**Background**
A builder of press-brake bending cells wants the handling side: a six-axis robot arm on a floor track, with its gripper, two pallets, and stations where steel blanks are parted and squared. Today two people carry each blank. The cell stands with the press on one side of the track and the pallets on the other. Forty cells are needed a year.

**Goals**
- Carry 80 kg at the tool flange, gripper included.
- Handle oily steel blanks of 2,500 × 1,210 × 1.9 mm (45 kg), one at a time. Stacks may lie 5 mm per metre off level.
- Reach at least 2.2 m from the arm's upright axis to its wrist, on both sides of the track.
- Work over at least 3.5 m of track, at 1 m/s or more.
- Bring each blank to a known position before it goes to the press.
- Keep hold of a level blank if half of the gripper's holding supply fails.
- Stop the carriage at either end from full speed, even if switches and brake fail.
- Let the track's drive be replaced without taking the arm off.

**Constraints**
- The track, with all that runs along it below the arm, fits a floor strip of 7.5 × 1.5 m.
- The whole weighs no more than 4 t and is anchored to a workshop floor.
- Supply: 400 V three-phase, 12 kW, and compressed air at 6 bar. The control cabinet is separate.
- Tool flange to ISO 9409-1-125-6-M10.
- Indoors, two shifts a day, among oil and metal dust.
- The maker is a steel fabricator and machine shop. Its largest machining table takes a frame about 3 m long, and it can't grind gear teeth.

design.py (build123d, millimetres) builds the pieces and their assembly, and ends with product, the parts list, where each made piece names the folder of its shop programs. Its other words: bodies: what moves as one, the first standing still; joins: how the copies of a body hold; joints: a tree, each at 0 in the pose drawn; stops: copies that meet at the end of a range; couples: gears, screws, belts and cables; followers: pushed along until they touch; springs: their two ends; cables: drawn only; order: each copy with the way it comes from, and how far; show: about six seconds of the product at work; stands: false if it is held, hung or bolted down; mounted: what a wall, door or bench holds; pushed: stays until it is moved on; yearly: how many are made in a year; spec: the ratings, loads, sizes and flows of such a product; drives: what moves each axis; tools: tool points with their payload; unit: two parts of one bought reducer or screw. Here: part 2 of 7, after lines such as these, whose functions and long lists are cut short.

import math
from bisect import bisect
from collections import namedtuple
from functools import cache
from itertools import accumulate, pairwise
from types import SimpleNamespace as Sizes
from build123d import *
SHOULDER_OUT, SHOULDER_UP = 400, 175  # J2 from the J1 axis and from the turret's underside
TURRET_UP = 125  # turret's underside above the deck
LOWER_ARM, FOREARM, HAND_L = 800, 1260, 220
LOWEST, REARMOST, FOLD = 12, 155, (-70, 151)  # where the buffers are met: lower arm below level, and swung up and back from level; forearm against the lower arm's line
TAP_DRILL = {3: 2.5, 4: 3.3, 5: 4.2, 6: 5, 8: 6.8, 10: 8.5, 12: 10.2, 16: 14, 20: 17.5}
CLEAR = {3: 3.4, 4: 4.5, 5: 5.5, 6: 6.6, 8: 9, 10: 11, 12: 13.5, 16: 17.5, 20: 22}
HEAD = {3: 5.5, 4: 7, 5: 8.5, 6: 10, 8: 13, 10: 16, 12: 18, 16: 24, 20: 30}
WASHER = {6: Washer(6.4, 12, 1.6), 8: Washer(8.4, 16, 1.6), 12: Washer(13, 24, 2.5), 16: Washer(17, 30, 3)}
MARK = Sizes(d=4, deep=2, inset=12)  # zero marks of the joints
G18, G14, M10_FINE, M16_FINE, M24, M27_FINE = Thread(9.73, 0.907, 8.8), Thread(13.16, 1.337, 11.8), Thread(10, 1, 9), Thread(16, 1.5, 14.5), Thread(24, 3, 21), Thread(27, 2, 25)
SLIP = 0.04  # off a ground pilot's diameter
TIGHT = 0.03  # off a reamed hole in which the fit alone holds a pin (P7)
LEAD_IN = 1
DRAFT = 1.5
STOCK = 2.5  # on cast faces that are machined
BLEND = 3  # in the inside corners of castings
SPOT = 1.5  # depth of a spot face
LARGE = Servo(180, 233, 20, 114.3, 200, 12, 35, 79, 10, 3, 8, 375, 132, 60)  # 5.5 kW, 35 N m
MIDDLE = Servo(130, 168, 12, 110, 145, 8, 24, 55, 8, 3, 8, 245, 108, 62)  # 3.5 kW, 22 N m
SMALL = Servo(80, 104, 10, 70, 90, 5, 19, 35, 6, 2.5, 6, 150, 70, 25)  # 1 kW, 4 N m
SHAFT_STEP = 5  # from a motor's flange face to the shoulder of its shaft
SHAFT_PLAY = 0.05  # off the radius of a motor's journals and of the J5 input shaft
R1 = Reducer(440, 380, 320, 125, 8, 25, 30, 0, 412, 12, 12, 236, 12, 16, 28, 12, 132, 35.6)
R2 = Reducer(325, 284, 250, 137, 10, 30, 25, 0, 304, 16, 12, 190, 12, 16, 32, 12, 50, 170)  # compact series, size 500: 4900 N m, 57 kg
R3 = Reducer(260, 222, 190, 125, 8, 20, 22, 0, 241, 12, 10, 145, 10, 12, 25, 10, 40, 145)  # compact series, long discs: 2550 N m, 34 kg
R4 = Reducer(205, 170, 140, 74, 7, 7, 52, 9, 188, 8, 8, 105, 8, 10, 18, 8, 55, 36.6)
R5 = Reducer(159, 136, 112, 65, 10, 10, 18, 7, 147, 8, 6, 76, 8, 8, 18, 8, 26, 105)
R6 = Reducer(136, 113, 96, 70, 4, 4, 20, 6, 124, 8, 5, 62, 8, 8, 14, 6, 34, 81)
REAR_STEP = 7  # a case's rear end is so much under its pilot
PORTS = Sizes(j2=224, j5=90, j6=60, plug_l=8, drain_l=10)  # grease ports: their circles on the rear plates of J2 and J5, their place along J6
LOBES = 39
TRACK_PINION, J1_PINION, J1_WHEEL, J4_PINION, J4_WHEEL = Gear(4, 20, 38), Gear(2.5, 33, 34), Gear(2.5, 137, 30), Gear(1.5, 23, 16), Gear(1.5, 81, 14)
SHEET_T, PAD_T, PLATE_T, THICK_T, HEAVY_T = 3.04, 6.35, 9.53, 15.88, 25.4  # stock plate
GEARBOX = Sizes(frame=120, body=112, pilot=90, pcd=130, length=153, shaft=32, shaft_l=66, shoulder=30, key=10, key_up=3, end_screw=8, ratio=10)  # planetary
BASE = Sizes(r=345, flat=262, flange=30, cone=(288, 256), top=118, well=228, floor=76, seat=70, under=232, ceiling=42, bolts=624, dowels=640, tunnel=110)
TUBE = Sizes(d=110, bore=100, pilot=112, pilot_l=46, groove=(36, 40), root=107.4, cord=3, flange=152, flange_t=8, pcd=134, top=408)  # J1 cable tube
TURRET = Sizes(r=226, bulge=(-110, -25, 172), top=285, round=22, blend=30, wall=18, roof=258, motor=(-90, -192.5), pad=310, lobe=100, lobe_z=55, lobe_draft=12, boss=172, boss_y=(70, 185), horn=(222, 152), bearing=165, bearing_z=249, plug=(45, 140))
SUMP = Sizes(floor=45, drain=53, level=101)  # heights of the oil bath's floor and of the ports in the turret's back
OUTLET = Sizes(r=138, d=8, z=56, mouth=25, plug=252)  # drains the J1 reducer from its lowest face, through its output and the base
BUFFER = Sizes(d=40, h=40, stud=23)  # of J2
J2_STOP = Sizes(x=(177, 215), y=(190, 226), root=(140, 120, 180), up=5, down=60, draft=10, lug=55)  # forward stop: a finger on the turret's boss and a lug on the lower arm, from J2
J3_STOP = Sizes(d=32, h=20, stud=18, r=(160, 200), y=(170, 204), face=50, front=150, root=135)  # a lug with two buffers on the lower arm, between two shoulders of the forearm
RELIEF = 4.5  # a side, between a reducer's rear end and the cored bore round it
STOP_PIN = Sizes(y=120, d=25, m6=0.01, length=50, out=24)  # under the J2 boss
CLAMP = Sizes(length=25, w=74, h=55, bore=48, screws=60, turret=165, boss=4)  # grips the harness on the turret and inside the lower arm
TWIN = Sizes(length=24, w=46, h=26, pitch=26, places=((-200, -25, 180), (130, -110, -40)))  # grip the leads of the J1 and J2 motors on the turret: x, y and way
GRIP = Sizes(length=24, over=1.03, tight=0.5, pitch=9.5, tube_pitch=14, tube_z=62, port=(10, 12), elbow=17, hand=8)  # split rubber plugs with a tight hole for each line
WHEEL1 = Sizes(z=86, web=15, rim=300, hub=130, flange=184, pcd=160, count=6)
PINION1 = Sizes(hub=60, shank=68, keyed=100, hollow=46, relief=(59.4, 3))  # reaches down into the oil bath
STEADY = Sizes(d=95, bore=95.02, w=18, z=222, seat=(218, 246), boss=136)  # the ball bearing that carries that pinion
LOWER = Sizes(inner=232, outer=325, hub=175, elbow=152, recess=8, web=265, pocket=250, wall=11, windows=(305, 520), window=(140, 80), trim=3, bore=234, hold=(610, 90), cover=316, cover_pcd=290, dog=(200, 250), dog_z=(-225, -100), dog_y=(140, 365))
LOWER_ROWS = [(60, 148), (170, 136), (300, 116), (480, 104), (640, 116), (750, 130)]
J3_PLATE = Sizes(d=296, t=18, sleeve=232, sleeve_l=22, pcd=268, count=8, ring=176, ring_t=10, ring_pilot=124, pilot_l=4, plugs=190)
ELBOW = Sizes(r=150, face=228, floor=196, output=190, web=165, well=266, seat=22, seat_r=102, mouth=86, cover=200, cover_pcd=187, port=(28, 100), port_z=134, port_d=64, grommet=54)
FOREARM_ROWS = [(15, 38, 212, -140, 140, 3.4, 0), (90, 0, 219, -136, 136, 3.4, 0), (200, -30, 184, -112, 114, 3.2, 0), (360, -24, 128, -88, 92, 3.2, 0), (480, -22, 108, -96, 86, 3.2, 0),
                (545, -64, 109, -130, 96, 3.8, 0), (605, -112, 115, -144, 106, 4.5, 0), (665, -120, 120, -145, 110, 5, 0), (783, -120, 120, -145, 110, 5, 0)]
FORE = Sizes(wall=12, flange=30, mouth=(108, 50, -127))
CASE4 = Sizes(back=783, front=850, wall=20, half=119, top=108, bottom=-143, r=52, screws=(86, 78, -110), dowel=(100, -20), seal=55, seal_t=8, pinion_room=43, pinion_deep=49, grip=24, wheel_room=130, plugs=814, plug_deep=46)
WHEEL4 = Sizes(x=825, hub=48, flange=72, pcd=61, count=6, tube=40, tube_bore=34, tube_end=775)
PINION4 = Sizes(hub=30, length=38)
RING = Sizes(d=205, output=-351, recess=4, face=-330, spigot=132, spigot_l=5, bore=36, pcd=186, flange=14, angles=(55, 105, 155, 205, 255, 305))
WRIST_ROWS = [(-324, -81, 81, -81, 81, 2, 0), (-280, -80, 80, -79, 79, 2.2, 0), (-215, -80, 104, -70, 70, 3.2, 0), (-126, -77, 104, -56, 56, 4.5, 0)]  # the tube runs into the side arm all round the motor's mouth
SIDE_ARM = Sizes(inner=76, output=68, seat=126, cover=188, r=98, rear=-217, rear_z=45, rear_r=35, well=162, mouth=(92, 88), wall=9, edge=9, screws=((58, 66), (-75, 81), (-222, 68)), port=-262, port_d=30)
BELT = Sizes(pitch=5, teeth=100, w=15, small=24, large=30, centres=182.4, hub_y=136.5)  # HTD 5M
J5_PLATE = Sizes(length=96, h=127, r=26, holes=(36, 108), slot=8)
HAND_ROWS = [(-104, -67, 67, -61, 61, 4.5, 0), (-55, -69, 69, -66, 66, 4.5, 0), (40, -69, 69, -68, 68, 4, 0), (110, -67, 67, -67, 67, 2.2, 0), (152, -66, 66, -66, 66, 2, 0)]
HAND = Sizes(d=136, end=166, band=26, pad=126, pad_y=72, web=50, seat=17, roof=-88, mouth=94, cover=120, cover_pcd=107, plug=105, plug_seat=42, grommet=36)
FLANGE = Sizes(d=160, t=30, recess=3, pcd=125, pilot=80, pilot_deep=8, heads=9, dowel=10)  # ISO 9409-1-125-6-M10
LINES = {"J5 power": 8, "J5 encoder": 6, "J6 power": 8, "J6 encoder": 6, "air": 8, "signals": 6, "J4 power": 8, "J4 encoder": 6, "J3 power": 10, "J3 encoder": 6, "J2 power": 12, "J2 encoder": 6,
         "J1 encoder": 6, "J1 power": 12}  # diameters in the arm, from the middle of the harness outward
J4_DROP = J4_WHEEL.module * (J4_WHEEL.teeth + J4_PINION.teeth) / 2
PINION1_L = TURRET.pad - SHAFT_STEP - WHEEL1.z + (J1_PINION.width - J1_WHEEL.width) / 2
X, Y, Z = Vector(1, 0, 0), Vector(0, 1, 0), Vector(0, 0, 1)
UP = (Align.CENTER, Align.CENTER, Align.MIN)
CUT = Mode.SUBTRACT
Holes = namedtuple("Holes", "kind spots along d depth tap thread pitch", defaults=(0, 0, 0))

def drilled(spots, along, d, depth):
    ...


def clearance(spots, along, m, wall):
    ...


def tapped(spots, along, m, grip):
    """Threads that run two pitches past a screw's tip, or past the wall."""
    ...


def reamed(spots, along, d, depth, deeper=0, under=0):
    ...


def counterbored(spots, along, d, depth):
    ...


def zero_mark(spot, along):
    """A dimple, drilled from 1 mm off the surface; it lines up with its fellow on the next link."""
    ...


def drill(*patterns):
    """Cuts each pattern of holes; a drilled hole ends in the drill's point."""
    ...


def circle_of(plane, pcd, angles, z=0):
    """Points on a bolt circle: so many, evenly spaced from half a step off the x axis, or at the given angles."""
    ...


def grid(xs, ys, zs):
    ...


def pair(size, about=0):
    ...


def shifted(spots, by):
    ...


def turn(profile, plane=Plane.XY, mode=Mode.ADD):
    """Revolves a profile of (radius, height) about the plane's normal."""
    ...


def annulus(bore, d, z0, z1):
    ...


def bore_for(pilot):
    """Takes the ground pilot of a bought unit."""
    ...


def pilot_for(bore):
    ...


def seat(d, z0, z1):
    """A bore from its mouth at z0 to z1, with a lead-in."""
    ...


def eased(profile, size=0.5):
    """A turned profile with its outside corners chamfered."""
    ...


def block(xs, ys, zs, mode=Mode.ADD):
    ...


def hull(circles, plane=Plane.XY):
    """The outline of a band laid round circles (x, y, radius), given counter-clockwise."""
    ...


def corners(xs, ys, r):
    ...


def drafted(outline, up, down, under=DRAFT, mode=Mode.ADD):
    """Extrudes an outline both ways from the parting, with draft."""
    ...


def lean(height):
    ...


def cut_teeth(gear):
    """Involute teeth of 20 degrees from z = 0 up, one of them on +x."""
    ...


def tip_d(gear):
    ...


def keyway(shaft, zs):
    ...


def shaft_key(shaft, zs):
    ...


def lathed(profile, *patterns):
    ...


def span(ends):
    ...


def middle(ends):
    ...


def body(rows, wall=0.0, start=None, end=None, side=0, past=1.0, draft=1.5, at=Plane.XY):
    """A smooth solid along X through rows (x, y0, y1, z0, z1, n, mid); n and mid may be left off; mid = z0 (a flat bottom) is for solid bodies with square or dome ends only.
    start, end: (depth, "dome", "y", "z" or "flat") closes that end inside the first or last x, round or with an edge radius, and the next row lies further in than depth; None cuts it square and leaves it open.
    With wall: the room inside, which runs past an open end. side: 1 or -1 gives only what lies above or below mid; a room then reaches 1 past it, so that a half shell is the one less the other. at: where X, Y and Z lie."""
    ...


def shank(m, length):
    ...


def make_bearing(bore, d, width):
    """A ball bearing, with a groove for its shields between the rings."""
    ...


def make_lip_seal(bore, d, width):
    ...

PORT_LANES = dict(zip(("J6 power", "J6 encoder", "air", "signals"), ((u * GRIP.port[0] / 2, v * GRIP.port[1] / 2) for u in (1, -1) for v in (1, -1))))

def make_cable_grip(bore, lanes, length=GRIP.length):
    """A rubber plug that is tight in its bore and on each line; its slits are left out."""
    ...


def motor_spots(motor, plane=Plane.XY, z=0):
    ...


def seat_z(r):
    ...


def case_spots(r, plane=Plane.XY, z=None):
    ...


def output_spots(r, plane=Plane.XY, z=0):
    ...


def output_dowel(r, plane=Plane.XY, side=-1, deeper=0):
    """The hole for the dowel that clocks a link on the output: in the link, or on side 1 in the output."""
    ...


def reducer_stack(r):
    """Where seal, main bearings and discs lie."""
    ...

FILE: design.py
@cache
def make_reducer_disc(r):
    """A lobed disc, drawn on centre and without its cranks."""
    s = reducer_stack(r)
    tip, steps = s.room / 2 - s.pin - 0.3, 4 * LOBES
    with BuildPart() as disc:
        with BuildSketch():
            with BuildLine():
                Spline(*(Vector(tip - s.pin * (1 - math.cos(math.tau * k / 4)) / 2, 0).rotate(Axis.Z, 360 * k / steps) for k in range(steps)), periodic=True)
            make_face()
            Circle(r.bore / 2 + 0.5, mode=CUT)
            with PolarLocations(s.posts / 2, 3):
                Circle(s.post / 2, mode=CUT)
        extrude(amount=(s.discs[1] - s.discs[0]) / 2 - 0.6)
    return disc.part


def disc_places(r):
    s = reducer_stack(r)
    return [Pos(0, 0, s.discs[0] + 0.05), Pos(0, 0, sum(s.discs) / 2 + 0.55) * Rot(0, 0, 120)]


def make_main_bearing(r):
    s = reducer_stack(r)
    return make_bearing(s.journal, s.room, s.width)


def main_bearing_places(r):
    return [Pos(0, 0, z) for z in (reducer_stack(r).front, reducer_stack(r).rear)]


def make_output_seal(r):
    s = reducer_stack(r)
    return make_lip_seal(r.out - SLIP, s.room, s.seal)


@cache
def make_pilot_o_ring(r):
    with BuildPart() as ring:
        with Locations((0, 0, seat_z(r) + 5.4)):
            Torus(r.pilot / 2 - 0.6, 1)
    return ring.part


def input_web(motor):
    """Where the head of the screw bears that draws an input gear onto its motor's shaft."""
    return -motor.shaft_l - 12


@cache
def make_input_gear(r, motor, motor_z):
    """Keyed on the motor's shaft and drawn from its flange face."""
    with BuildPart() as gear:
        turn(eased(annulus(0, r.bore - 0.6, reducer_stack(r).front - 8 - motor_z, -7)))
        turn(annulus(0, motor.shaft, -motor.shaft_l, 0), mode=CUT)
        keyway(motor, (-motor.shaft_l, 0))
        turn(annulus(0, HEAD[motor.end_screw] + 2, -motor_z, input_web(motor)), mode=CUT)
        Hole(CLEAR[motor.end_screw] / 2)
    return gear.part


def j1_hub_threads():
    return tapped(circle_of(Plane.XY, WHEEL1.pcd, WHEEL1.count), -Z, 8, 12)


def make_j1_centre_gear():
    """Drawn from the face that carries the wheel."""
    foot, pilot, shoulder = reducer_stack(R1).front + 0.1 - seat_z(R1) - WHEEL1.z, WHEEL1.hub / 2 + 4 - SLIP / 2, TURRET.bearing_z - WHEEL1.z
    with BuildPart() as hub:
        turn([(TUBE.d / 2 + 2, foot), (R1.bore / 2 - 0.1, foot), (R1.bore / 2 - 0.1, -15), (WHEEL1.flange / 2, -15), (WHEEL1.flange / 2, 0), (pilot, 0), (pilot, WHEEL1.web), (pilot - 1, WHEEL1.web + 2), (pilot - 1, shoulder - 0.05),
              (WHEEL1.hub / 2 - 0.03, shoulder - 0.05), (WHEEL1.hub / 2 - 0.03, shoulder + 17), (TUBE.d / 2 + 2, shoulder + 17)])
        drill(j1_hub_threads())
    return hub.part


def j4_hub_threads():
    return tapped(circle_of(Plane.XY, WHEEL4.pcd, WHEEL4.count), -Z, 5, 6)


def make_j4_centre_gear():
    """Drawn from the face that carries the wheel."""
    foot = reducer_stack(R4).front + 0.1 - (FOREARM + RING.output - WHEEL4.x)
    with BuildPart() as hub:
        turn([(WHEEL4.tube / 2 + 1, foot), (R4.bore / 2 + 2.8, foot), (R4.bore / 2 + 2.8, foot + 4.8), (R4.bore / 2 - 0.1, foot + 4.8), (R4.bore / 2 - 0.1, -8), (WHEEL4.flange / 2, -8), (WHEEL4.flange / 2, 0), ((WHEEL4.hub - SLIP) / 2, 0), ((WHEEL4.hub - SLIP) / 2, 10), (WHEEL4.tube / 2 + 1, 10)])
        drill(j4_hub_threads())
    return hub.part


def make_j5_input_shaft():
    end, s = BELT.hub_y - SIDE_ARM.output + 28, reducer_stack(R5)
    with BuildPart() as shaft:
        turn([(0, s.front), (R5.bore / 2 - SHAFT_PLAY, s.front), (R5.bore / 2 - SHAFT_PLAY, end - 28), (SMALL.shaft / 2 - 0.01, end - 28), (SMALL.shaft / 2 - 0.01, end - 1), (SMALL.shaft / 2 - 1, end), (0, end)])
        shaft_key(SMALL, (end - 26, end - 2))
    return shaft.part


# ---------------------------------------------------------------- Belt drive of J5
def pulley_r(teeth):
    return teeth * BELT.pitch / math.tau


def pulley_thread(teeth):
    return Holes("tap", [Vector(0, pulley_r(teeth) - 3, 4)], -Y, 4.2, pulley_r(teeth) - 9, 5, pulley_r(teeth) - 9.5, 0.8)


@cache
def make_pulley(teeth):
    r = pulley_r(teeth) - 0.57
    with BuildPart() as pulley:
        with BuildSketch(Plane.XY.offset(9.5)):
            Circle(r)
            with PolarLocations(r - 0.6, teeth):
                Circle(1.55, mode=CUT)
        extrude(amount=17)
        turn(annulus(0, 2 * pulley_r(teeth) - 6, 0, 8))
        for z in (8, 26.5):
            turn(annulus(0, 2 * r + 5, z, z + 1.5))
        Hole(SMALL.shaft / 2)
        keyway(SMALL, (0, 28))
        drill(pulley_thread(teeth))
    return pulley.part


def make_belt():
    """Round the large pulley at the origin and the small one on -x."""
    band = lambda out: hull([(0, 0, pulley_r(BELT.large) + out), (-BELT.centres, 0, pulley_r(BELT.small) + out)])
    with BuildPart() as belt:
        extrude(band(1.2), BELT.w / 2, both=True)
        extrude(band(-0.57), BELT.w / 2, both=True, mode=CUT)
    return belt.part


# ---------------------------------------------------------------- Base and J1
# Each joint's plane is the output face of its reducer, as it lies in each of the two links that the joint connects.
J1_IN_BASE, J1_IN_TURRET = Plane.XY.offset(BASE.seat), Plane.XY.offset(BASE.seat - TURRET_UP)
J2_IN_LOWER = Plane((0, LOWER.inner + LOWER.recess, 0), X, -Y)
J2_IN_TURRET = Plane((SHOULDER_OUT, LOWER.inner + LOWER.recess, SHOULDER_UP), -X, -Y)
J3_IN_LOWER, J3_IN_FOREARM = Plane((LOWER_ARM, ELBOW.output, 0), -X, Y), Plane((0, ELBOW.output, 0), X, Y)
J4_IN_FOREARM, J4_IN_WRIST = Plane((FOREARM + RING.output, 0, 0), Y, -X), Plane((RING.output, 0, 0), Y, -X)
J5_PLANE = Plane((0, SIDE_ARM.output, 0), X, Y)
J6_IN_HAND, J6_IN_TOOL = Plane((HAND_L - FLANGE.t, 0, 0), Y, -X), Plane.XY.offset(FLANGE.t)
J1_MOTOR = Plane((*TURRET.motor, TURRET.pad), -Y, Z)
J3_MOTOR_Z = LOWER.outer + J3_PLATE.t + J3_PLATE.ring_t - ELBOW.output
J4_MOTOR = Plane((CASE4.back, 0, -J4_DROP), Z, -X)  # its sockets look up, so that it passes the forearm's mouth with its plugs on
J5_MOTOR = Plane((-BELT.centres, SIDE_ARM.seat, 0), -X, -Y)
ABOUT_X, ABOUT_Y = Plane((0, 0, 0), Y, X), Plane((0, 0, 0), X, Y)
BASE_BOLT_ANGLES = [90 + side * a for side in (1, -1) for a in (20, 60, 100, 140)]
BASE_DOWEL_ANGLES = (10, 170)
PRINT = 45  # a core reaches so far into the sand

BASE_HOLES = Sizes(
    bolts=clearance(circle_of(Plane.XY, BASE.bolts, BASE_BOLT_ANGLES, BASE.flange), -Z, 20, BASE.flange),
    bolt_seats=counterbored(circle_of(Plane.XY, BASE.bolts, BASE_BOLT_ANGLES, BASE.flange), -Z, 36, SPOT),
    dowels=reamed(circle_of(Plane.XY, BASE.dowels, BASE_DOWEL_ANGLES, BASE.flange), -Z, 16, BASE.flange + 2),
    output=clearance(output_spots(R1, z=BASE.ceiling), Z, R1.out_screw, BASE.seat - BASE.ceiling),
    tube=tapped(circle_of(Plane.XY, TUBE.pcd, 4, BASE.ceiling), Z, 6, 12),
    clock=output_dowel(R1, J1_IN_BASE),
    outlet_mouth=drilled([(0, BASE.cone[0], OUTLET.z)], -Y, OUTLET.mouth, BASE.cone[0] - OUTLET.plug),
    outlet=tapped([(0, OUTLET.plug, OUTLET.z)], -Y, M16_FINE, PORTS.drain_l + 4)._replace(depth=OUTLET.plug - OUTLET.r + 2),
    outlet_riser=drilled([(0, OUTLET.r, BASE.seat)], -Z, OUTLET.d, BASE.seat - OUTLET.z),
    mark=zero_mark((0, BASE.cone[1] - MARK.inset, BASE.top), -Z))


def base_skin():
    b, cone = BASE, BASE.cone
    with BuildPart() as skin:
        turn([(b.under + lean(b.ceiling), 0), (b.r, 0), (b.r - lean(b.flange), b.flange - 4), (b.r - 5, b.flange), (cone[0] + 3, b.flange), (cone[0] - 3, b.flange + 6), (cone[1], b.top), (b.well + lean(b.top - b.floor), b.top),
              (b.well, b.floor + 6), (b.well - 6, b.floor), (TUBE.d / 2 - STOCK, b.floor), (TUBE.d / 2 - STOCK - lean(b.ceiling), b.ceiling - STOCK), (b.under - 6, b.ceiling - STOCK), (b.under, b.ceiling - STOCK - 6)])
        with BuildSketch(Plane.YZ):  # the flat for the connector duct
            Polygon((-b.flat, 0), (-b.flat + lean(b.top), b.top), (-2 * b.r, b.top), (-2 * b.r, 0), align=None)
        extrude(amount=b.r, both=True, mode=CUT)
        with BuildSketch(Plane.XZ.offset(b.under - 40)):  # the cable tunnel
            Trapezoid(b.tunnel, b.ceiling - STOCK - 2, 80, align=(Align.CENTER, Align.MIN))
        extrude(amount=b.r, mode=CUT)
    return skin.part


def make_base():
    with BuildPart() as base:
        add(base_skin())
        turn(seat(bore_for(R1.out), BASE.floor, BASE.seat), mode=CUT)
        turn(annulus(0, R1.out_pcd + 44, 0, BASE.ceiling), mode=CUT)
        turn(seat(TUBE.pilot, BASE.ceiling, BASE.floor), mode=CUT)
        drill(*vars(BASE_HOLES).values())
    return base.part


CABLE_TUBE = eased([(TUBE.bore / 2, -TUBE.flange_t), (TUBE.flange / 2, -TUBE.flange_t), (TUBE.flange / 2, 0), (pilot_for(TUBE.pilot) / 2, 0), (pilot_for(TUBE.pilot) / 2, TUBE.pilot_l - 2),
                    ((TUBE.d - SLIP) / 2, TUBE.pilot_l), ((TUBE.d - SLIP) / 2, TUBE.top - BASE.ceiling), (TUBE.bore / 2, TUBE.top - BASE.ceiling)], LEAD_IN)
CABLE_TUBE_HOLES = clearance(circle_of(Plane.XY, TUBE.pcd, 4, -TUBE.flange_t), Z, 6, TUBE.flange_t)


def make_cable_tube():
    """Its O-ring keeps the oil from running down the reducer's bore."""
    with BuildPart() as tube:
        turn(CABLE_TUBE)
        turn(annulus(TUBE.root, TUBE.flange, *TUBE.groove), mode=CUT)
        drill(CABLE_TUBE_HOLES)
    return tube.part


def make_tube_o_ring():
    with BuildPart() as ring:
        with Locations((0, 0, middle(TUBE.groove))):
            Torus((TUBE.root + TUBE.cord) / 2, TUBE.cord / 2)
    return ring.part


def make_tube_bush():
    r = TUBE.bore / 2
    return lathed([(r - 3, -16), (r - 0.5, -16), (r + 0.2, -14), (r + 0.2, 0), (r + 4, 0), (r + 4, 3), (r - 1, 3), (r - 3, 0)])


def turret_back(z):
    """A point on the drum's wall, on +y."""
    return Vector(0, TURRET.r - lean(abs(z - SHOULDER_UP)), z)


def clamp_spots(plane):
    return [plane.from_local_coords((0, y, 0)) for y in pair(CLAMP.screws)]


TURRET_CLAMP = Plane((CLAMP.turret, 0, TURRET.top), X, Z)
TWIN_PLANES = [Plane((x, y, TURRET.top), X.rotate(Axis.Z, way), Z) for x, y, way in TWIN.places]
J2_BUFFERS = [Vector(*TURRET.horn, TURRET.pad), Vector(SHOULDER_OUT + middle(J2_STOP.x), J2_STOP.y[1] - BUFFER.d / 2, SHOULDER_UP + J2_STOP.up)]
TURRET_HOLES = Sizes(
    ports=tapped([turret_back(z) + Y for z in (SUMP.drain, SUMP.level)], -Y, M16_FINE, TURRET.wall + 3),
    stop=reamed([(SHOULDER_OUT, STOP_PIN.y, SHOULDER_UP - TURRET.boss)], Z, STOP_PIN.d, TURRET.boss - R2.pilot / 2 + 2 * STOCK, under=TIGHT),
    clamp=tapped(clamp_spots(TURRET_CLAMP), -Z, 6, 10),
    twins=tapped([plane.origin for plane in TWIN_PLANES], -Z, 6, 10),
    j1_mark=zero_mark(turret_back(MARK.inset), -Y),
    j2_mark=zero_mark((SHOULDER_OUT, TURRET.boss_y[1] - MARK.inset, SHOULDER_UP + TURRET.boss), -Z),
    j1=tapped(case_spots(R1, J1_IN_TURRET), Z, R1.screw, 20),
    j2=tapped(case_spots(R2, J2_IN_TURRET), -Y, R2.screw, 20),
    motor=tapped(motor_spots(LARGE, J1_MOTOR), -Z, LARGE.screw, 20),
    buffer=tapped(J2_BUFFERS, -Z, 8, BUFFER.stud),
    plug_seat=counterbored([(*TURRET.plug, TURRET.top)], -Z, 28, SPOT),
    plug=tapped([(*TURRET.plug, TURRET.top)], -Z, M16_FINE, TURRET.top - TURRET.roof))
# Some of the threads are drilled through and sunk for the screws that hold the casting on the mill
TURRET_HOLES.roof_hold = drilled([min(TURRET_HOLES.motor.spots, key=lambda spot: spot.length)], -Z, 9, TURRET.pad - TURRET.roof + 2)
TURRET_HOLES.boss_hold = drilled([spot - Y * span(TURRET.boss_y) for spot in TURRET_HOLES.j2.spots if spot.X > SHOULDER_OUT + R2.pcd / 4], Y, 9, span(TURRET.boss_y) - 26)
TURRET_HOLES.roof_head = drilled(TURRET_HOLES.roof_hold.spots, -Z, 18, 4)
TURRET_HOLES.boss_heads = drilled(shifted(TURRET_HOLES.boss_hold.spots, Y * span(TURRET.boss_y)), -Y, 17, 4)


@cache
def turret_skin():
    t, parting = TURRET, Plane.XY.offset(SHOULDER_UP)
    with BuildPart() as skin:
        drafted(hull([(0, 0, t.r), t.bulge], parting), t.top - SHOULDER_UP, SHOULDER_UP)
        fillet(skin.faces().sort_by(Axis.Z)[-1].edges(), t.round)
        drafted(hull(corners(pair(2 * t.lobe, t.motor[0]), pair(2 * t.lobe, t.motor[1]), 36), parting), t.pad - SHOULDER_UP, SHOULDER_UP - t.lobe_z, t.lobe_draft)  # pedestal of the J1 motor
        drafted(hull([(150, -60, 40), (SHOULDER_OUT - 75, t.boss_y[0] + 45, 28), (SHOULDER_OUT - 50, t.boss_y[1] - 26, 24), (90, t.boss_y[1] - 26, 24)], parting), t.top - SHOULDER_UP - 6, SHOULDER_UP - 14)  # cheek
        fillet([edge for edge in skin.edges(Select.NEW) if edge.bounding_box().size.Z > 50], t.blend)
        turn([(0, t.boss_y[0] - 8), (t.boss - 22, t.boss_y[0]), (t.boss, t.boss_y[0] + 22), (t.boss, t.boss_y[1]), (0, t.boss_y[1])], Plane((SHOULDER_OUT, 0, SHOULDER_UP), X, Y))
        with Locations((*t.horn, t.top - 30)):
            Cone(27, 23, t.pad - t.top + 30, align=UP)  # horn for the J2 buffer
        fillet(skin.edges(Select.NEW), BLEND)
        s, (root, *root_y) = J2_STOP, J2_STOP.root
        with BuildSketch(Plane((SHOULDER_OUT, 0, SHOULDER_UP))) as finger:  # carries the forward buffer, clear of the reducer's flange and inside the way of the dog
            Polygon((root, root_y[0] - 30), (s.x[1], root_y[0]), (s.x[1], s.y[1]), (s.x[0], s.y[1]), (s.x[0], root_y[1]), (root, root_y[1]), align=None)
            fillet(finger.vertices(), 12)
        drafted(finger.sketch, s.up, s.down, s.draft)
    return skin.part


@cache
def turret_cores():
    t, cast = TURRET, R1.pilot / 2 - STOCK
    with BuildPart() as drum:
        extrude(hull([(0, 0, t.r - t.wall - 2), (*t.bulge[:2], t.bulge[2] - t.wall - 2)], Plane.XY.offset(SUMP.floor)), t.roof - SUMP.floor)
        extrude(hull([(150, -50, 20), (SHOULDER_OUT - 80, t.boss_y[0] + 48, 10), (SHOULDER_OUT - 60, t.boss_y[1] - 34, 12), (90, t.boss_y[1] - 34, 12)], Plane.XY.offset(38)), t.roof - 41)
        turn(annulus(0, 2 * t.boss - 8, 0, t.r), Plane((SHOULDER_OUT, 0, SHOULDER_UP), X, Y), CUT)
        turn(annulus(2 * cast, 2 * t.r - 8, 0, SUMP.floor), mode=CUT)
        turn(annulus(0, t.bearing + 44, t.bearing_z - 4, t.top), mode=CUT)
        turn([(0, -PRINT), (cast - 4, -PRINT), (cast, -STOCK), (cast, 60), (t.bearing / 2 - 6, 60), (t.bearing / 2 - 6, t.top + STOCK), (t.bearing / 2 - 10, t.top + PRINT), (0, t.top + PRINT)])
        (low, high), room, steady, pilot = STEADY.seat, tip_d(J1_PINION) / 2 + 10, STEADY.d / 2 - STOCK, LARGE.pilot / 2 - STOCK
        turn(annulus(0, STEADY.boss, low, t.top), Plane((*t.motor, 0)), CUT)
        turn([(0, WHEEL1.z - 12), (room - 8, WHEEL1.z - 12), (room, WHEEL1.z - 4), (room + 18, SHOULDER_UP), (room + 18, low - 8), (room + 10, low), (steady, low), (steady, high), (pilot, high + 4), (pilot, t.pad + STOCK),
              (pilot - 4, t.pad + PRINT), (0, t.pad + PRINT)], Plane((*t.motor, 0)))
    with BuildPart() as boss:
        axis, end = Plane((SHOULDER_OUT, 0, SHOULDER_UP), X, Y), t.boss_y[1] + seat_z(R2) - R2.length
        turn(barrel_core(R2.pilot - 2 * STOCK, t.boss_y[0] - PRINT, t.boss_y[1] + PRINT), axis)
        turn(relief(R2, end - RELIEF, t.boss_y[1] - 33), axis)
    return drum.part, boss.part


def barrel_core(d, z0, z1):
    """A core that lies in the parting; its ends are cones, so that the pattern draws."""
    return [(0, z0 - d / 30), (d / 2, z0), (d / 2, z1), (0, z1 + d / 30)]


def relief(r, z0, z1):
    """Widens a core between two heights, where a reducer runs on past its seat."""
    wide = (r.pilot - REAR_STEP) / 2 + RELIEF
    return [(0, z0 - RELIEF), (wide - RELIEF, z0 - RELIEF), (wide, z0), (wide, z1), (wide - RELIEF, z1 + RELIEF), (0, z1 + RELIEF)]


def make_turret():
    with BuildPart() as turret:
        add(turret_skin())
        add(turret_cores(), mode=CUT)
        turn(seat(R1.pilot, 0, SUMP.floor + 1), mode=CUT)  # this bore and the bearing's are ground in one holding in place of line boring
        turn(seat(TURRET.bearing, TURRET.top, TURRET.bearing_z), mode=CUT)
        turn(seat(bore_for(LARGE.pilot), 0, -8), J1_MOTOR, CUT)
        turn(annulus(0, STEADY.bore, STEADY.seat[0] - 1, TURRET.pad), Plane((*TURRET.motor, 0)), CUT)  # ground H7; the bearing floats in it, and the cast slope above leads it in
        turn(seat(bore_for(R2.pilot), seat_z(R2), seat_z(R2) + 32), J2_IN_TURRET, CUT)
        drill(*vars(TURRET_HOLES).values())
    return turret.part


J1_WHEEL_BLANK = eased([(WHEEL1.hub / 2 + 4, 0), (tip_d(J1_WHEEL) / 2, 0), (tip_d(J1_WHEEL) / 2, J1_WHEEL.width), (WHEEL1.rim / 2, J1_WHEEL.width), (WHEEL1.rim / 2, WHEEL1.web), (WHEEL1.hub / 2 + 4, WHEEL1.web)])
J1_WHEEL_HOLES = clearance(circle_of(Plane.XY, WHEEL1.pcd, WHEEL1.count, WHEEL1.web), -Z, 8, WHEEL1.web)
J4_WHEEL_BLANK = eased(annulus(WHEEL4.hub, tip_d(J4_WHEEL), 0, J4_WHEEL.width))
J4_WHEEL_HOLES = clearance(circle_of(Plane.XY, WHEEL4.pcd, WHEEL4.count, J4_WHEEL.width), -Z, 5, J4_WHEEL.width)


def make_j1_wheel():
    """Hobbed in quenched and tempered steel and not hardened again, so that it stays true without ground teeth."""
    with BuildPart() as wheel:
        turn(J1_WHEEL_BLANK)
        drill(J1_WHEEL_HOLES)
        cut_teeth(J1_WHEEL)
    return wheel.part


def make_j4_wheel():
    with BuildPart() as wheel:
        turn(J4_WHEEL_BLANK)
        drill(J4_WHEEL_HOLES)
        cut_teeth(J4_WHEEL)
    return wheel.part


def pinion_blank(gear, shaft, hub=None):
    top = [(hub.hub / 2, gear.width), (hub.hub / 2, hub.length), (shaft.shaft / 2, hub.length)] if hub else [(shaft.shaft / 2, gear.width)]
    return eased([(shaft.shaft / 2, 0), (tip_d(gear) / 2, 0), (tip_d(gear) / 2, gear.width), *top])


def make_pinion(gear, shaft, hub=None):
    """Teeth from z = 0, hub above; a key drives it, and a washer and screw in the shaft's end draw it onto the shaft's shoulder."""
    with BuildPart() as pinion:
        turn(pinion_blank(gear, shaft, hub))
        keyway(shaft, (0, hub.length if hub else gear.width))
        cut_teeth(gear)
    return pinion.part


STEADY_Z = STEADY.z - TURRET.pad + SHAFT_STEP + PINION1_L
J1_PINION_BLANK = eased([(PINION1.hollow / 2, 0), (tip_d(J1_PINION) / 2, 0), (tip_d(J1_PINION) / 2, J1_PINION.width), (PINION1.shank / 2, J1_PINION.width), (PINION1.shank / 2, STEADY_Z), (PINION1.hub / 2 + 0.01, STEADY_Z),
                         (PINION1.hub / 2 + 0.01, PINION1_L), (LARGE.shaft / 2, PINION1_L), (LARGE.shaft / 2, PINION1_L - PINION1.keyed), (PINION1.hollow / 2, PINION1_L - PINION1.keyed)])


def make_j1_pinion():
    """Keyed on the motor's shaft like the others; washer and screw lie in its hollow. Its hub is ground k5 for the bearing."""
    with BuildPart() as pinion:
        turn(J1_PINION_BLANK)
        turn(annulus(PINION1.relief[0], PINION1.shank, STEADY_Z, STEADY_Z + PINION1.relief[1]), mode=CUT)
        keyway(LARGE, (PINION1_L - PINION1.keyed, PINION1_L))
        cut_teeth(J1_PINION)
    return pinion.part


def make_j4_pinion():
    return make_pinion(J4_PINION, SMALL, PINION4)


def make_track_pinion():
    return make_pinion(TRACK_PINION, GEARBOX)


def make_harness_clamp():
    """Its two halves are drawn as one."""
    with BuildPart() as clamp:
        block(pair(CLAMP.length), pair(CLAMP.w), (0, CLAMP.h))
        turn(annulus(0, CLAMP.bore, *pair(CLAMP.length)), Plane((0, 0, CLAMP.h / 2), Y, X), CUT)
        drill(clearance(clamp_spots(Plane.XY), Z, 6, CLAMP.h))
    return clamp.part

def make_twin_clamp():
    """Its two halves are drawn as one."""
    with BuildPart() as clamp:
        block(pair(TWIN.length), pair(TWIN.w), (0, TWIN.h))
        for y, name in zip(pair(TWIN.pitch), ("J1 encoder", "J1 power")):
            turn(annulus(0, LINES[name] - GRIP.tight, *pair(TWIN.length)), Plane((0, y, TWIN.h / 2), Y, X), CUT)
        Hole(CLEAR[6] / 2)
    return clamp.part


def make_buffer(b):
    with BuildPart() as buffer:
        turn([*shank(8, b.stud), (4, 0), (b.d / 2, 0), (b.d / 2, b.h - 2), (b.d / 2 - 2, b.h), (0, b.h)])
    return buffer.part


# ---------------------------------------------------------------- Lower arm and J3
LOWER_MID = (LOWER.inner + LOWER.outer) / 2
ELBOW_AXIS = Plane((LOWER_ARM, 0, 0), -X, Y)
BEAM_HALF = (LOWER.outer - LOWER.inner) / 2 - 4
ARM_CLAMP = Plane((middle(LOWER.windows), LOWER_MID + CLAMP.h / 2, 0), X, -Y)
J2_LUG = Plane((0, LOWER_MID, 0), X.rotate(Axis.Y, -LOWEST), Y)  # x lies level when the arm is at its lowest, and y looks down
J2_LUG_FACE = J2_STOP.up + BUFFER.h - lean(LOWER_MID - J2_STOP.y[1])
J2_DOG_FACE = TURRET.pad + BUFFER.h - SHOULDER_UP - lean(LOWER_MID - TURRET.horn[1] - BUFFER.d / 2)
J3_FACES = [Plane((LOWER_ARM, LOWER_MID, 0), X.rotate(Axis.Y, fold + side * J3_STOP.face), Y) for fold, side in zip(FOLD, (-1, 1))]  # x lies along a shoulder of the forearm at either end of J3
J3_BUFFERS = [Plane(face.from_local_coords((middle(J3_STOP.r), side * J3_STOP.h, middle(J3_STOP.y) - LOWER_MID)), z_dir=face.y_dir * -side - Y * lean(1)) for face, side in zip(J3_FACES, (-1, 1))]
LOWER_HOLES = Sizes(
    open_buffer=tapped([J3_BUFFERS[0].origin], -J3_BUFFERS[0].z_dir, 8, J3_STOP.stud),
    fold_buffer=tapped([J3_BUFFERS[1].origin], -J3_BUFFERS[1].z_dir, 8, J3_STOP.stud),
    clock=output_dowel(R2, J2_IN_LOWER),
    clamp=tapped(clamp_spots(ARM_CLAMP.offset(CLAMP.h / 2 - BEAM_HALF - 1)), -Y, 6, LOWER.wall + CLAMP.boss + 1),
    clamp_access=drilled(clamp_spots(ARM_CLAMP.offset(CLAMP.h / 2 + BEAM_HALF + 1)), Y, 12, LOWER.wall + 3),
    j2_mark=zero_mark((0, LOWER.inner + MARK.inset, LOWER.hub - 1), -Z),
    j3_mark=zero_mark((LOWER_ARM, LOWER.inner + MARK.inset, LOWER.elbow - 1), -Z),
    j2=clearance(output_spots(R2, J2_IN_LOWER), Y, R2.out_screw, LOWER.web - LOWER.inner - LOWER.recess),
    j2_seats=counterbored(output_spots(R2, ABOUT_Y, LOWER.web + SPOT), -Y, 28, SPOT),
    plug_seat=counterbored([Y * (LOWER.web + SPOT)], -Y, 28, SPOT),
    plug=tapped([Y * LOWER.web], -Y, M16_FINE, LOWER.web - LOWER.inner - LOWER.recess),
    cover=tapped(circle_of(ABOUT_Y, LOWER.cover_pcd, 6, LOWER.outer), -Y, 6, 12),
    j3=tapped(case_spots(R3, J3_IN_LOWER), Y, R3.screw, 18),
    plate=tapped(circle_of(ELBOW_AXIS, J3_PLATE.pcd, J3_PLATE.count, LOWER.outer), -Y, 8, 17),
    hold=drilled(grid([LOWER.hold[0]], [LOWER.outer], pair(LOWER.hold[1])), -Y, 9, 24),  # for the screws that hold the casting on the mill
    inner_hold=drilled(grid([LOWER.hold[0]], [LOWER.inner], pair(LOWER.hold[1])), Y, 9, 24))


def lower_beam(wall=0):
    return body([(x, -deep, deep, -BEAM_HALF, BEAM_HALF, 5, 0) for x, deep in LOWER_ROWS], wall, at=Plane((0, LOWER_MID, 0), X, Y))


def j2_lug(inner=J2_STOP.x[0], h=J2_STOP.lug):
    return hull(corners((inner, J2_STOP.x[1]), (-J2_LUG_FACE - h, -J2_LUG_FACE), 6), J2_LUG)


def j2_dog(inner, r=8):
    """The face of its inner half lies flat on the buffer when the arm leans furthest back"""
    spots, back = corners(LOWER.dog, (-LOWER.dog_z[1], -LOWER.dog_z[0]), r), math.radians(REARMOST)
    if inner:
        first, last = ((x, (x * math.sin(back) - J2_DOG_FACE - r) / math.cos(back), r) for x, *_ in spots[::3])
        spots = [first, *spots[1:3], last]
    return hull(spots, Plane((0, LOWER_MID, 0), X, Y)).face()


def j3_lug(inner=J3_STOP.r[0], r=5):
    """Its flanks lie a buffer's height short of the forearm's shoulders."""
    back, ends = J3_STOP.h - lean(LOWER_MID - middle(J3_STOP.y)) + r, (inner + r, J3_STOP.r[1] - r)
    spots = [face.from_local_coords((x, side * back)) for face, side in zip(J3_FACES[::-1], (1, -1)) for x in ends[::side]]
    return hull([(spot.X, -spot.Z, r) for spot in spots], Plane((0, LOWER_MID, 0), X, Y))


@cache
def lower_arm_skin():
    a, side = LOWER, lean(LOWER.outer - LOWER_MID)
    with BuildPart() as skin:
        add(lower_beam())
        for plane, r in ((ABOUT_Y, a.hub), (ELBOW_AXIS, a.elbow)):
            turn([(0, a.inner), (r - side, a.inner), (r, LOWER_MID), (r - side, a.outer), (0, a.outer)], plane)
            fillet(skin.edges(Select.NEW), BLEND)
        extrude(j2_dog(inner=False), a.dog_y[1] - LOWER_MID, taper=DRAFT)
        extrude(-j2_dog(inner=True), LOWER_MID - a.dog_y[0], taper=DRAFT)
        fillet(skin.edges(Select.NEW), 2 * BLEND)
        drafted(j2_lug(), BEAM_HALF / 2, LOWER_MID - J2_STOP.y[0])
        drafted(j3_lug(J3_STOP.root), BEAM_HALF / 2, BEAM_HALF + 2)
        drafted(j3_lug(), BEAM_HALF / 2, LOWER_MID - J3_STOP.y[0])
    return skin.part


@cache
def lower_arm_cores():
    a, out = LOWER, LOWER.outer + PRINT - LOWER_MID
    with BuildPart() as beam:
        add(lower_beam(a.wall))
        for plane, r in ((ABOUT_Y, a.hub), (ELBOW_AXIS, a.elbow)):
            turn(annulus(0, 2 * r - 6, 0, 2 * a.outer), plane, CUT)
        block(pair(CLAMP.length + 6, ARM_CLAMP.origin.X), (ARM_CLAMP.origin.Y, a.outer), pair(CLAMP.w + 10), CUT)  # boss for the harness clamp
        for lug in (j2_lug(LOWER.pocket / 2, 2 * J2_STOP.lug), j3_lug(J3_STOP.root - 20)):  # the stops' lugs go through the beam
            extrude(lug, BEAM_HALF, both=True, mode=CUT)
        for x in a.windows:
            ends = pair(a.window[0] - a.window[1], x)
            drafted(hull([(end, 0, a.window[1] / 2) for end in ends], Plane((0, LOWER_MID, 0), X, Y)), out, out)
    with BuildPart() as pocket:
        turn([(0, a.web + SPOT), (a.pocket / 2 - 8, a.web + SPOT), (a.pocket / 2, a.web + SPOT + 8), (a.pocket / 2, a.outer + STOCK), (a.pocket / 2 - 4, a.outer + PRINT), (0, a.outer + PRINT)], ABOUT_Y)
    with BuildPart() as bore:
        r = R3.pilot / 2 - STOCK
        turn([(0, a.inner - PRINT), (r - 4, a.inner - PRINT), (r, a.inner - STOCK), (r, a.outer + STOCK), (r - 4, a.outer + PRINT), (0, a.outer + PRINT)], ELBOW_AXIS)
        turn(relief(R3, a.inner + 28, a.outer - J3_PLATE.sleeve_l), ELBOW_AXIS)
    return beam.part, pocket.part, bore.part


def make_lower_arm():
    with BuildPart() as arm:
        add(lower_arm_skin())
        add(lower_arm_cores(), mode=CUT)
        turn(seat(bore_for(R2.out), LOWER.inner, LOWER.inner + LOWER.recess), ABOUT_Y, CUT)
        turn(seat(bore_for(R3.pilot), LOWER.inner, LOWER.inner + 26), ELBOW_AXIS, CUT)
        turn(seat(LOWER.bore, LOWER.outer, LOWER.outer - J3_PLATE.sleeve_l - 2), ELBOW_AXIS, CUT)  # clear of the motor plate's sleeve
        drill(*vars(LOWER_HOLES).values())
    return arm.part


def make_window_trim():
    """Lines a window of the lower arm; z = 0 is the arm's surface."""
    (length, w), t = LOWER.window, LOWER.trim
    tight = 2 * lean(BEAM_HALF) - 0.8
    with BuildPart() as trim:
        for less, deep in ((tight, -LOWER.wall), (-2 * t, t)):
            with BuildSketch():
                SlotOverall(length - less, w - less)
                SlotOverall(length - 2 * t, w - 2 * t, mode=CUT)
            extrude(amount=deep)
    return trim.part


def round_cover(d, pcd, count, m, bore=0):
    with BuildPart() as cover:
        with BuildSketch():
            Circle(d / 2)
            with PolarLocations(pcd / 2, count, 180 / count):
                Circle(CLEAR[m] / 2, mode=CUT)
            if bore:
                Circle(bore / 2, mode=CUT)
        extrude(amount=SHEET_T)
    return cover.part


def make_shoulder_cover():
    return round_cover(LOWER.cover, LOWER.cover_pcd, 6, 6)


def make_elbow_cover():
    return round_cover(ELBOW.cover, ELBOW.cover_pcd, 8, 5, ELBOW.grommet)


def make_hand_cover():
    return round_cover(HAND.cover, HAND.cover_pcd, 4, 4, HAND.grommet)


# The plate's sleeve sits on the reducer's case and its boss takes the motor's pilot; both are ground in one holding, so that the input gear runs on centre.
J3_BOSS = J3_PLATE.t + J3_PLATE.ring_t - 0.3
J3_PLATE_PROFILE = eased([(R3.bore / 2 + 1, 0), ((R3.pilot - REAR_STEP) / 2, 0), ((R3.pilot - REAR_STEP) / 2, -J3_PLATE.sleeve_l), (J3_PLATE.sleeve / 2, -J3_PLATE.sleeve_l), (J3_PLATE.sleeve / 2, 0), (J3_PLATE.d / 2, 0), (J3_PLATE.d / 2, J3_PLATE.t),
                          (pilot_for(J3_PLATE.ring_pilot) / 2, J3_PLATE.t), (pilot_for(J3_PLATE.ring_pilot) / 2, J3_BOSS), (MIDDLE.pilot / 2, J3_BOSS), (MIDDLE.pilot / 2, J3_BOSS - J3_PLATE.pilot_l), (R3.bore / 2 + 1, J3_BOSS - J3_PLATE.pilot_l)])
J3_PLATE_HOLES = Sizes(screws=clearance(circle_of(Plane.XY, J3_PLATE.pcd, J3_PLATE.count, J3_PLATE.t), -Z, 8, J3_PLATE.t),
                       heads=counterbored(circle_of(Plane.XY, J3_PLATE.pcd, J3_PLATE.count, J3_PLATE.t), -Z, 15, 5),
                       motor=tapped(motor_spots(MIDDLE, z=J3_PLATE.t), -Z, MIDDLE.screw, 13),
                       plugs=tapped(circle_of(Plane.XY, J3_PLATE.plugs, (90, 270), J3_PLATE.t), -Z, M10_FINE, 8)._replace(depth=J3_PLATE.t + 1))
MOTOR_RING_PROFILE = eased(annulus(J3_PLATE.ring_pilot, J3_PLATE.ring, 0, J3_PLATE.ring_t))
MOTOR_RING_HOLES = clearance(motor_spots(MIDDLE, z=J3_PLATE.ring_t), -Z, MIDDLE.screw, J3_PLATE.ring_t)


def make_j3_motor_plate():
    return lathed(J3_PLATE_PROFILE, *vars(J3_PLATE_HOLES).values())


def make_motor_ring():
    return lathed(MOTOR_RING_PROFILE, MOTOR_RING_HOLES)


# ---------------------------------------------------------------- Forearm and J4
def case4_screws(x):
    return grid([x], pair(2 * CASE4.screws[0]), CASE4.screws[1:])


def case4_dowels(x):
    return grid([x], pair(2 * CASE4.dowel[0]), [CASE4.dowel[1]])


FOREARM_HOLES = Sizes(
    j3=clearance(output_spots(R3, J3_IN_FOREARM), -Y, R3.out_screw, ELBOW.output - ELBOW.web + SPOT),
    j3_seats=counterbored(output_spots(R3, ABOUT_Y, ELBOW.web - SPOT), Y, 25, SPOT),
    hold=drilled(output_spots(R3, J3_IN_FOREARM), -Y, 19, 3),  # room for the screws that hold the casting on the mill
    cover=tapped(circle_of(ABOUT_Y, ELBOW.cover_pcd, 8, ELBOW.seat), Y, 5, 9),
    case=tapped(case4_screws(CASE4.back), -X, 10, CASE4.grip),
    clock=output_dowel(R3, J3_IN_FOREARM),
    mark=zero_mark((-ELBOW.r, ELBOW.face - MARK.inset, 0), X),
    dowels=reamed(case4_dowels(CASE4.back), -X, 10, 14),
    port=tapped([(*ELBOW.port, ELBOW.port_z)], -Z, M24, 26))


@cache
def forearm_skin():
    e = ELBOW
    with BuildPart() as skin:
        add(body(FOREARM_ROWS))
        with BuildSketch(Plane(ABOUT_Y.origin, X, Z)):
            with BuildLine():
                Polyline((e.r, e.web - 25), (e.r, e.face), (0, e.face), (0, e.seat - STOCK), (e.seat_r + 7, e.seat - STOCK))
                TangentArc((e.r, e.web - 25), (e.seat_r + 7, e.seat - STOCK), tangent=(0, -1))
            make_face()
        revolve(axis=Axis.Y)
        s = J3_STOP
        with BuildPart():  # the shoulders that meet the J3 buffers
            root, tip = (X.rotate(Axis.Y, -s.face) * r for r in (s.root, s.r[1]))
            half = [(root.X, root.Z), (tip.X, tip.Z), (s.front - 6, tip.Z - 8), (s.front, 0)]
            with BuildSketch(Plane.XZ):
                Polygon(*half, *((x, -z) for x, z in half[2::-1]), align=None)
            extrude(amount=-e.face)
            with BuildSketch(Plane.YZ):
                Polygon(*((y + side * lean(abs(z)), z) for y, side in zip((s.y[0] - 10, s.y[1]), (1, -1)) for z in (side * s.r[1], 0, -side * s.r[1])), align=None)
            extrude(amount=s.front, mode=Mode.INTERSECT)
        with Locations((*e.port, e.port_z)):  # recess for the plug of the lifting eye's thread
            Cone(e.port_d / 2 - 1, e.port_d / 2 + 1, 30, align=UP, mode=CUT)
    return skin.part


@cache
def forearm_core():
    e, flange = ELBOW, CASE4.back - FORE.flange
    with BuildPart() as core:
        add(body([*FOREARM_ROWS[1:-1], (flange, *FOREARM_ROWS[-1][1:])], FORE.wall, past=0))
        turn(annulus(0, e.well + 26, e.web - SPOT, 2 * e.face), ABOUT_Y, CUT)
        turn(annulus(0, 2 * e.seat_r + 32, -e.face, e.seat + 16), ABOUT_Y, CUT)
        well, out = e.well / 2 - STOCK, R3.out / 2 - STOCK
        turn([(0, -PRINT - 12), (e.seat_r + 4, -PRINT - 5), (e.seat_r + 4, e.seat - STOCK), (e.mouth, e.seat - STOCK), (e.mouth, e.seat + 15), (e.mouth + 16, e.seat + 24), (e.r - 22, e.web - 60), (e.r - 14, e.web - 12), (e.r - 24, e.web - SPOT),
              (28, e.web - SPOT), (28, e.output + STOCK), (out, e.output + STOCK), (out, e.floor + STOCK), (well, e.floor + STOCK), (well, e.face + PRINT), (0, e.face + PRINT + 8)], ABOUT_Y)
        with Locations((*e.port, e.port_z - 24)):
            Cylinder(e.port_d / 2 + 4, e.r, align=UP, mode=CUT)  # boss under the port
        width, top, bottom = FORE.mouth
        extrude(hull(corners(pair(width), (bottom, top), 20), Plane.YZ.offset(flange - 10)), FORE.flange + 10 + PRINT)
    return core.part


def make_forearm():
    e = ELBOW
    with BuildPart() as forearm:
        add(forearm_skin())
        add(forearm_core(), mode=CUT)
        turn(seat(e.well, e.face, e.floor), ABOUT_Y, CUT)
        turn(seat(bore_for(R3.out), e.floor, e.output), ABOUT_Y, CUT)
        turn(annulus(0, 2 * e.seat_r, 0, e.seat), ABOUT_Y, CUT)
        drill(*vars(FOREARM_HOLES).values())
    return forearm.part


CASE4_OUTLINE = corners(pair(2 * CASE4.half), (CASE4.bottom, CASE4.top), CASE4.r)
CASE4_HOLES = Sizes(
    screws=clearance(case4_screws(CASE4.front), -X, 10, CASE4.front - CASE4.back),
    heads=counterbored(case4_screws(CASE4.front), -X, 18, 11),
    j4=tapped(case_spots(R4, J4_IN_FOREARM), -X, R4.screw, 17),
    dowels=reamed(case4_dowels(CASE4.back), X, 10, 14, 2),
    motor=tapped(motor_spots(SMALL, J4_MOTOR), X, SMALL.screw, 10))
CASE4_MARK = zero_mark((CASE4.front - MARK.inset, 0, CASE4.top), -Z)
CASE4_PLUGS = [tapped([(CASE4.plugs, 0, z)], along, M10_FINE, PORTS.plug_l)._replace(depth=CASE4.plug_deep) for z, along in ((CASE4.top, -Z), (CASE4.bottom, Z))]  # fill and drain


def make_j4_gear_case():
    c, floor = CASE4, CASE4.back + CASE4.wall
    with BuildPart() as case:
        extrude(hull(CASE4_OUTLINE, Plane.YZ.offset(c.back)), c.front - c.back)
        turn(seat(bore_for(R4.pilot), c.front, c.front - 17), ABOUT_X, CUT)
        turn(annulus(0, c.wheel_room, floor, c.front), ABOUT_X, CUT)
        turn(annulus(0, c.pinion_room, -c.pinion_deep, 0), J4_MOTOR, CUT)
        turn(seat(bore_for(SMALL.pilot), 0, -5), J4_MOTOR, CUT)
        turn(seat(c.seal, c.back, c.back + c.seal_t), ABOUT_X, CUT)
        turn(annulus(0, WHEEL4.tube + 4, c.back, c.front), ABOUT_X, CUT)
        drill(*vars(CASE4_HOLES).values(), *CASE4_PLUGS, CASE4_MARK)
    return case.part


def make_j4_tube_bush():
    r = WHEEL4.tube_bore / 2
    return lathed([(r - 2, -12), (r - 0.5, -12), (r + 0.2, -10), (r + 0.2, 0), (r + 2, 0), (r + 2, 3), (r - 0.5, 3), (r - 2, 1)])


# ---------------------------------------------------------------- Wrist
RING_PROFILE = eased([(RING.bore / 2, RING.output), (bore_for(R4.out) / 2, RING.output), (bore_for(R4.out) / 2, RING.output - RING.recess), (RING.d / 2, RING.output - RING.recess), (RING.d / 2, RING.face), (pilot_for(RING.spigot) / 2, RING.face),
                      (pilot_for(RING.spigot) / 2, RING.face + RING.spigot_l), (RING.bore / 2, RING.face + RING.spigot_l)], LEAD_IN)
RING_HOLES = Sizes(j4=clearance(output_spots(R4, J4_IN_WRIST), X, R4.out_screw, RING.face + RING.spigot_l - RING.output),
                   body=tapped(circle_of(ABOUT_X, RING.pcd, RING.angles, RING.face), -X, 8, RING.face - RING.output + RING.recess),
                   clock=output_dowel(R4, J4_IN_WRIST), mark=zero_mark((RING.face - MARK.inset, 0, RING.d / 2), -Z))


def make_wrist_ring():
    with BuildPart() as ring:
        turn(RING_PROFILE, ABOUT_X)
        drill(*vars(RING_HOLES).values())
    return ring.part


def side_arm_outline(y, inset=0):
    a = SIDE_ARM
    return hull([(0, 0, a.r - inset), *((a.rear - 2 * (z == 0), z, a.rear_r - inset) for z in (a.rear_z, 0, -a.rear_z))], Plane((0, y, 0), X, Y))


def cover_screws(y):
    return [Vector(x, y, side * z) for x, z in SIDE_ARM.screws for side in (1, -1)]


def j5_plate_screws(y):
    return grid(pair(J5_PLATE.holes[0], -BELT.centres), [y], pair(J5_PLATE.holes[1]))


WRIST_HOLES = Sizes(
    ring=clearance(circle_of(ABOUT_X, RING.pcd, RING.angles, RING.face), X, 8, RING.flange),
    j5=tapped(case_spots(R5, J5_PLANE), Y, R5.screw, 14),
    cover=tapped(cover_screws(SIDE_ARM.seat), -Y, 5, 12),
    plate=tapped(j5_plate_screws(SIDE_ARM.seat), -Y, 6, 11),
    mark=zero_mark((SIDE_ARM.r, SIDE_ARM.inner + MARK.inset, 0), -X),
    cables=counterbored([(SIDE_ARM.port, WRIST_ROWS[0][1] - 2, 0)], Y, SIDE_ARM.port_d, 20))
WRIST_HOLES.hold = drilled(case_spots(R5, ABOUT_Y, SIDE_ARM.seat), -Y, TAP_DRILL[R5.screw], SIDE_ARM.seat - SIDE_ARM.output - seat_z(R5) + STOCK)  # for the screws that hold the casting on the mill


@cache
def wrist_body_skin():
    a, face = SIDE_ARM, RING.face
    with BuildPart() as skin:
        extrude(side_arm_outline(a.inner), a.seat - a.inner)
        with BuildSketch(Plane.YZ):  # draft on the inner face
            Polygon((a.inner, 0), (a.inner + lean(a.r + 1), a.r + 1), (0, a.r + 1), (0, -a.r - 1), (a.inner + lean(a.r + 1), -a.r - 1), align=None)
        extrude(amount=-face, both=True, mode=CUT)
        add(body(WRIST_ROWS, end=(16, "y")))
        fillet(skin.edges(Select.NEW), BLEND)
        turn([(0, face), (RING.d / 2, face), (RING.d / 2, face + RING.flange - 2), (RING.d / 2 - 2, face + RING.flange), (0, face + RING.flange)], ABOUT_X)
    return skin.part


@cache
def wrist_body_cores():
    a = SIDE_ARM
    with BuildPart() as room:
        add(body([(RING.face + RING.flange + 2, *WRIST_ROWS[0][1:]), *WRIST_ROWS[1:]], a.wall, end=(16, "y"), past=0))
        turn(barrel_core(RING.spigot - 2 * STOCK, RING.face - PRINT, RING.face + 30), ABOUT_X)
        extrude(hull(corners(pair(a.mouth[0], -BELT.centres), pair(a.mouth[1]), 12), Plane((0, 30, 0), X, Y)), a.seat + PRINT - 30)
    with BuildPart() as bore:
        well, r, floor = a.well / 2 - STOCK, R5.pilot / 2 - STOCK, a.output + seat_z(R5) - STOCK
        turn([(0, a.inner - PRINT - 5), (well, a.inner - PRINT), (well, floor), (r, floor), (r, a.seat + PRINT), (0, a.seat + PRINT + 5)], ABOUT_Y)
    return room.part, bore.part


def make_wrist_body():
    a = SIDE_ARM
    with BuildPart() as wrist:
        add(wrist_body_skin())
        add(wrist_body_cores(), mode=CUT)
        turn(seat(RING.spigot, RING.face, RING.face + RING.spigot_l + 2), ABOUT_X, CUT)
        turn(annulus(0, a.well, a.inner - 1, a.output + seat_z(R5)), ABOUT_Y, CUT)
        turn(seat(bore_for(R5.pilot), seat_z(R5), a.seat - a.output), J5_PLANE, CUT)
        drill(*vars(WRIST_HOLES).values())
    return wrist.part


def make_wrist_bush():
    return make_cable_grip(SIDE_ARM.port_d, {name: (u, -v) for name, (u, v) in PORT_LANES.items()}, 16)


J5_PLATE_THREADS = tapped(motor_spots(SMALL), Z, SMALL.screw, PAD_T)


def make_j5_motor_plate():
    """Its slots let the motor slide to tighten the belt."""
    with BuildPart() as carrier:
        with BuildSketch():
            RectangleRounded(J5_PLATE.length, J5_PLATE.h, J5_PLATE.r)
            Circle(bore_for(SMALL.pilot) / 2, mode=CUT)
            with GridLocations(*J5_PLATE.holes, 2, 2):
                SlotCenterToCenter(J5_PLATE.slot, CLEAR[6], mode=CUT)
        extrude(amount=PAD_T)
        drill(J5_PLATE_THREADS)
    return carrier.part


BELT_COVER_HOLES = Sizes(screws=clearance(cover_screws(SIDE_ARM.seat), Y, 5, SIDE_ARM.cover - SIDE_ARM.seat - 14), heads=counterbored(cover_screws(SIDE_ARM.cover), -Y, 10, 14))
BELT_ROOM = 52


def belt_room():
    """The pocket of the belt cover, which leaves a boss at each screw."""
    with BuildSketch(Plane((0, SIDE_ARM.seat, 0), X, Y)) as room:
        add(room.workplanes[0].to_local_coords(side_arm_outline(SIDE_ARM.seat, SIDE_ARM.wall)))
        with Locations(*((spot.X, spot.Z) for spot in cover_screws(0))):
            Circle(8, mode=CUT)
        fillet([v for v in room.vertices() if min((Vector(v) - Vector(s.X, s.Z)).length for s in cover_screws(0)) < 8.01], 7)
    return room.sketch


def make_belt_cover():
    a = SIDE_ARM
    with BuildPart() as cover:
        extrude(side_arm_outline(a.seat), a.cover - a.seat)
        chamfer(cover.faces().sort_by(Axis.Y)[-1].edges(), a.edge)
        extrude(belt_room(), BELT_ROOM, mode=CUT)
        drill(*vars(BELT_COVER_HOLES).values())
    return cover.part


HAND_HOLES = Sizes(
    j5=clearance(output_spots(R5, J5_PLANE), -Y, R5.out_screw, SIDE_ARM.output - HAND.web + SPOT),
    j5_seats=counterbored(output_spots(R5, ABOUT_Y, HAND.web - SPOT), Y, WASHER[8].d + 1, SPOT),
    clock=output_dowel(R5, J5_PLANE, deeper=2),
    cover=tapped(circle_of(ABOUT_Y, HAND.cover_pcd, 4, -HAND.pad_y), Y, 4, 7),
    j6=tapped(case_spots(R6, J6_IN_HAND), -X, R6.screw, 11),
    plug_seat=counterbored([(HAND.plug, 0, HAND.d / 2 + 1)], -Z, HAND.plug_seat, 5),
    plug=tapped([(HAND.plug, 0, HAND.d / 2 - 4)], -Z, M16_FINE, 10),
    port=tapped([(J6_IN_HAND.origin.X - PORTS.j6, 0, -HAND.d / 2)], Z, M16_FINE, 14),  # opens on the J6 reducer's grease outlet
    j5_mark=zero_mark((HAND_ROWS[3][0], HAND_ROWS[3][2], 0), -Y),
    j6_mark=zero_mark((HAND.end - MARK.inset, 0, HAND.d / 2), -Z))


@cache
def hand_skin():
    with BuildPart() as skin:
        add(body(HAND_ROWS, start=(26, "dome")))
        turn([(0, HAND.end - HAND.band - 8), (HAND.d / 2 - 4, HAND.end - HAND.band - 8), (HAND.d / 2, HAND.end - HAND.band), (HAND.d / 2, HAND.end), (0, HAND.end)], ABOUT_X)
        turn(annulus(0, HAND.pad, -HAND.pad_y, HAND.pad_y), ABOUT_Y)
        fillet(skin.edges(Select.NEW), BLEND)
    return skin.part
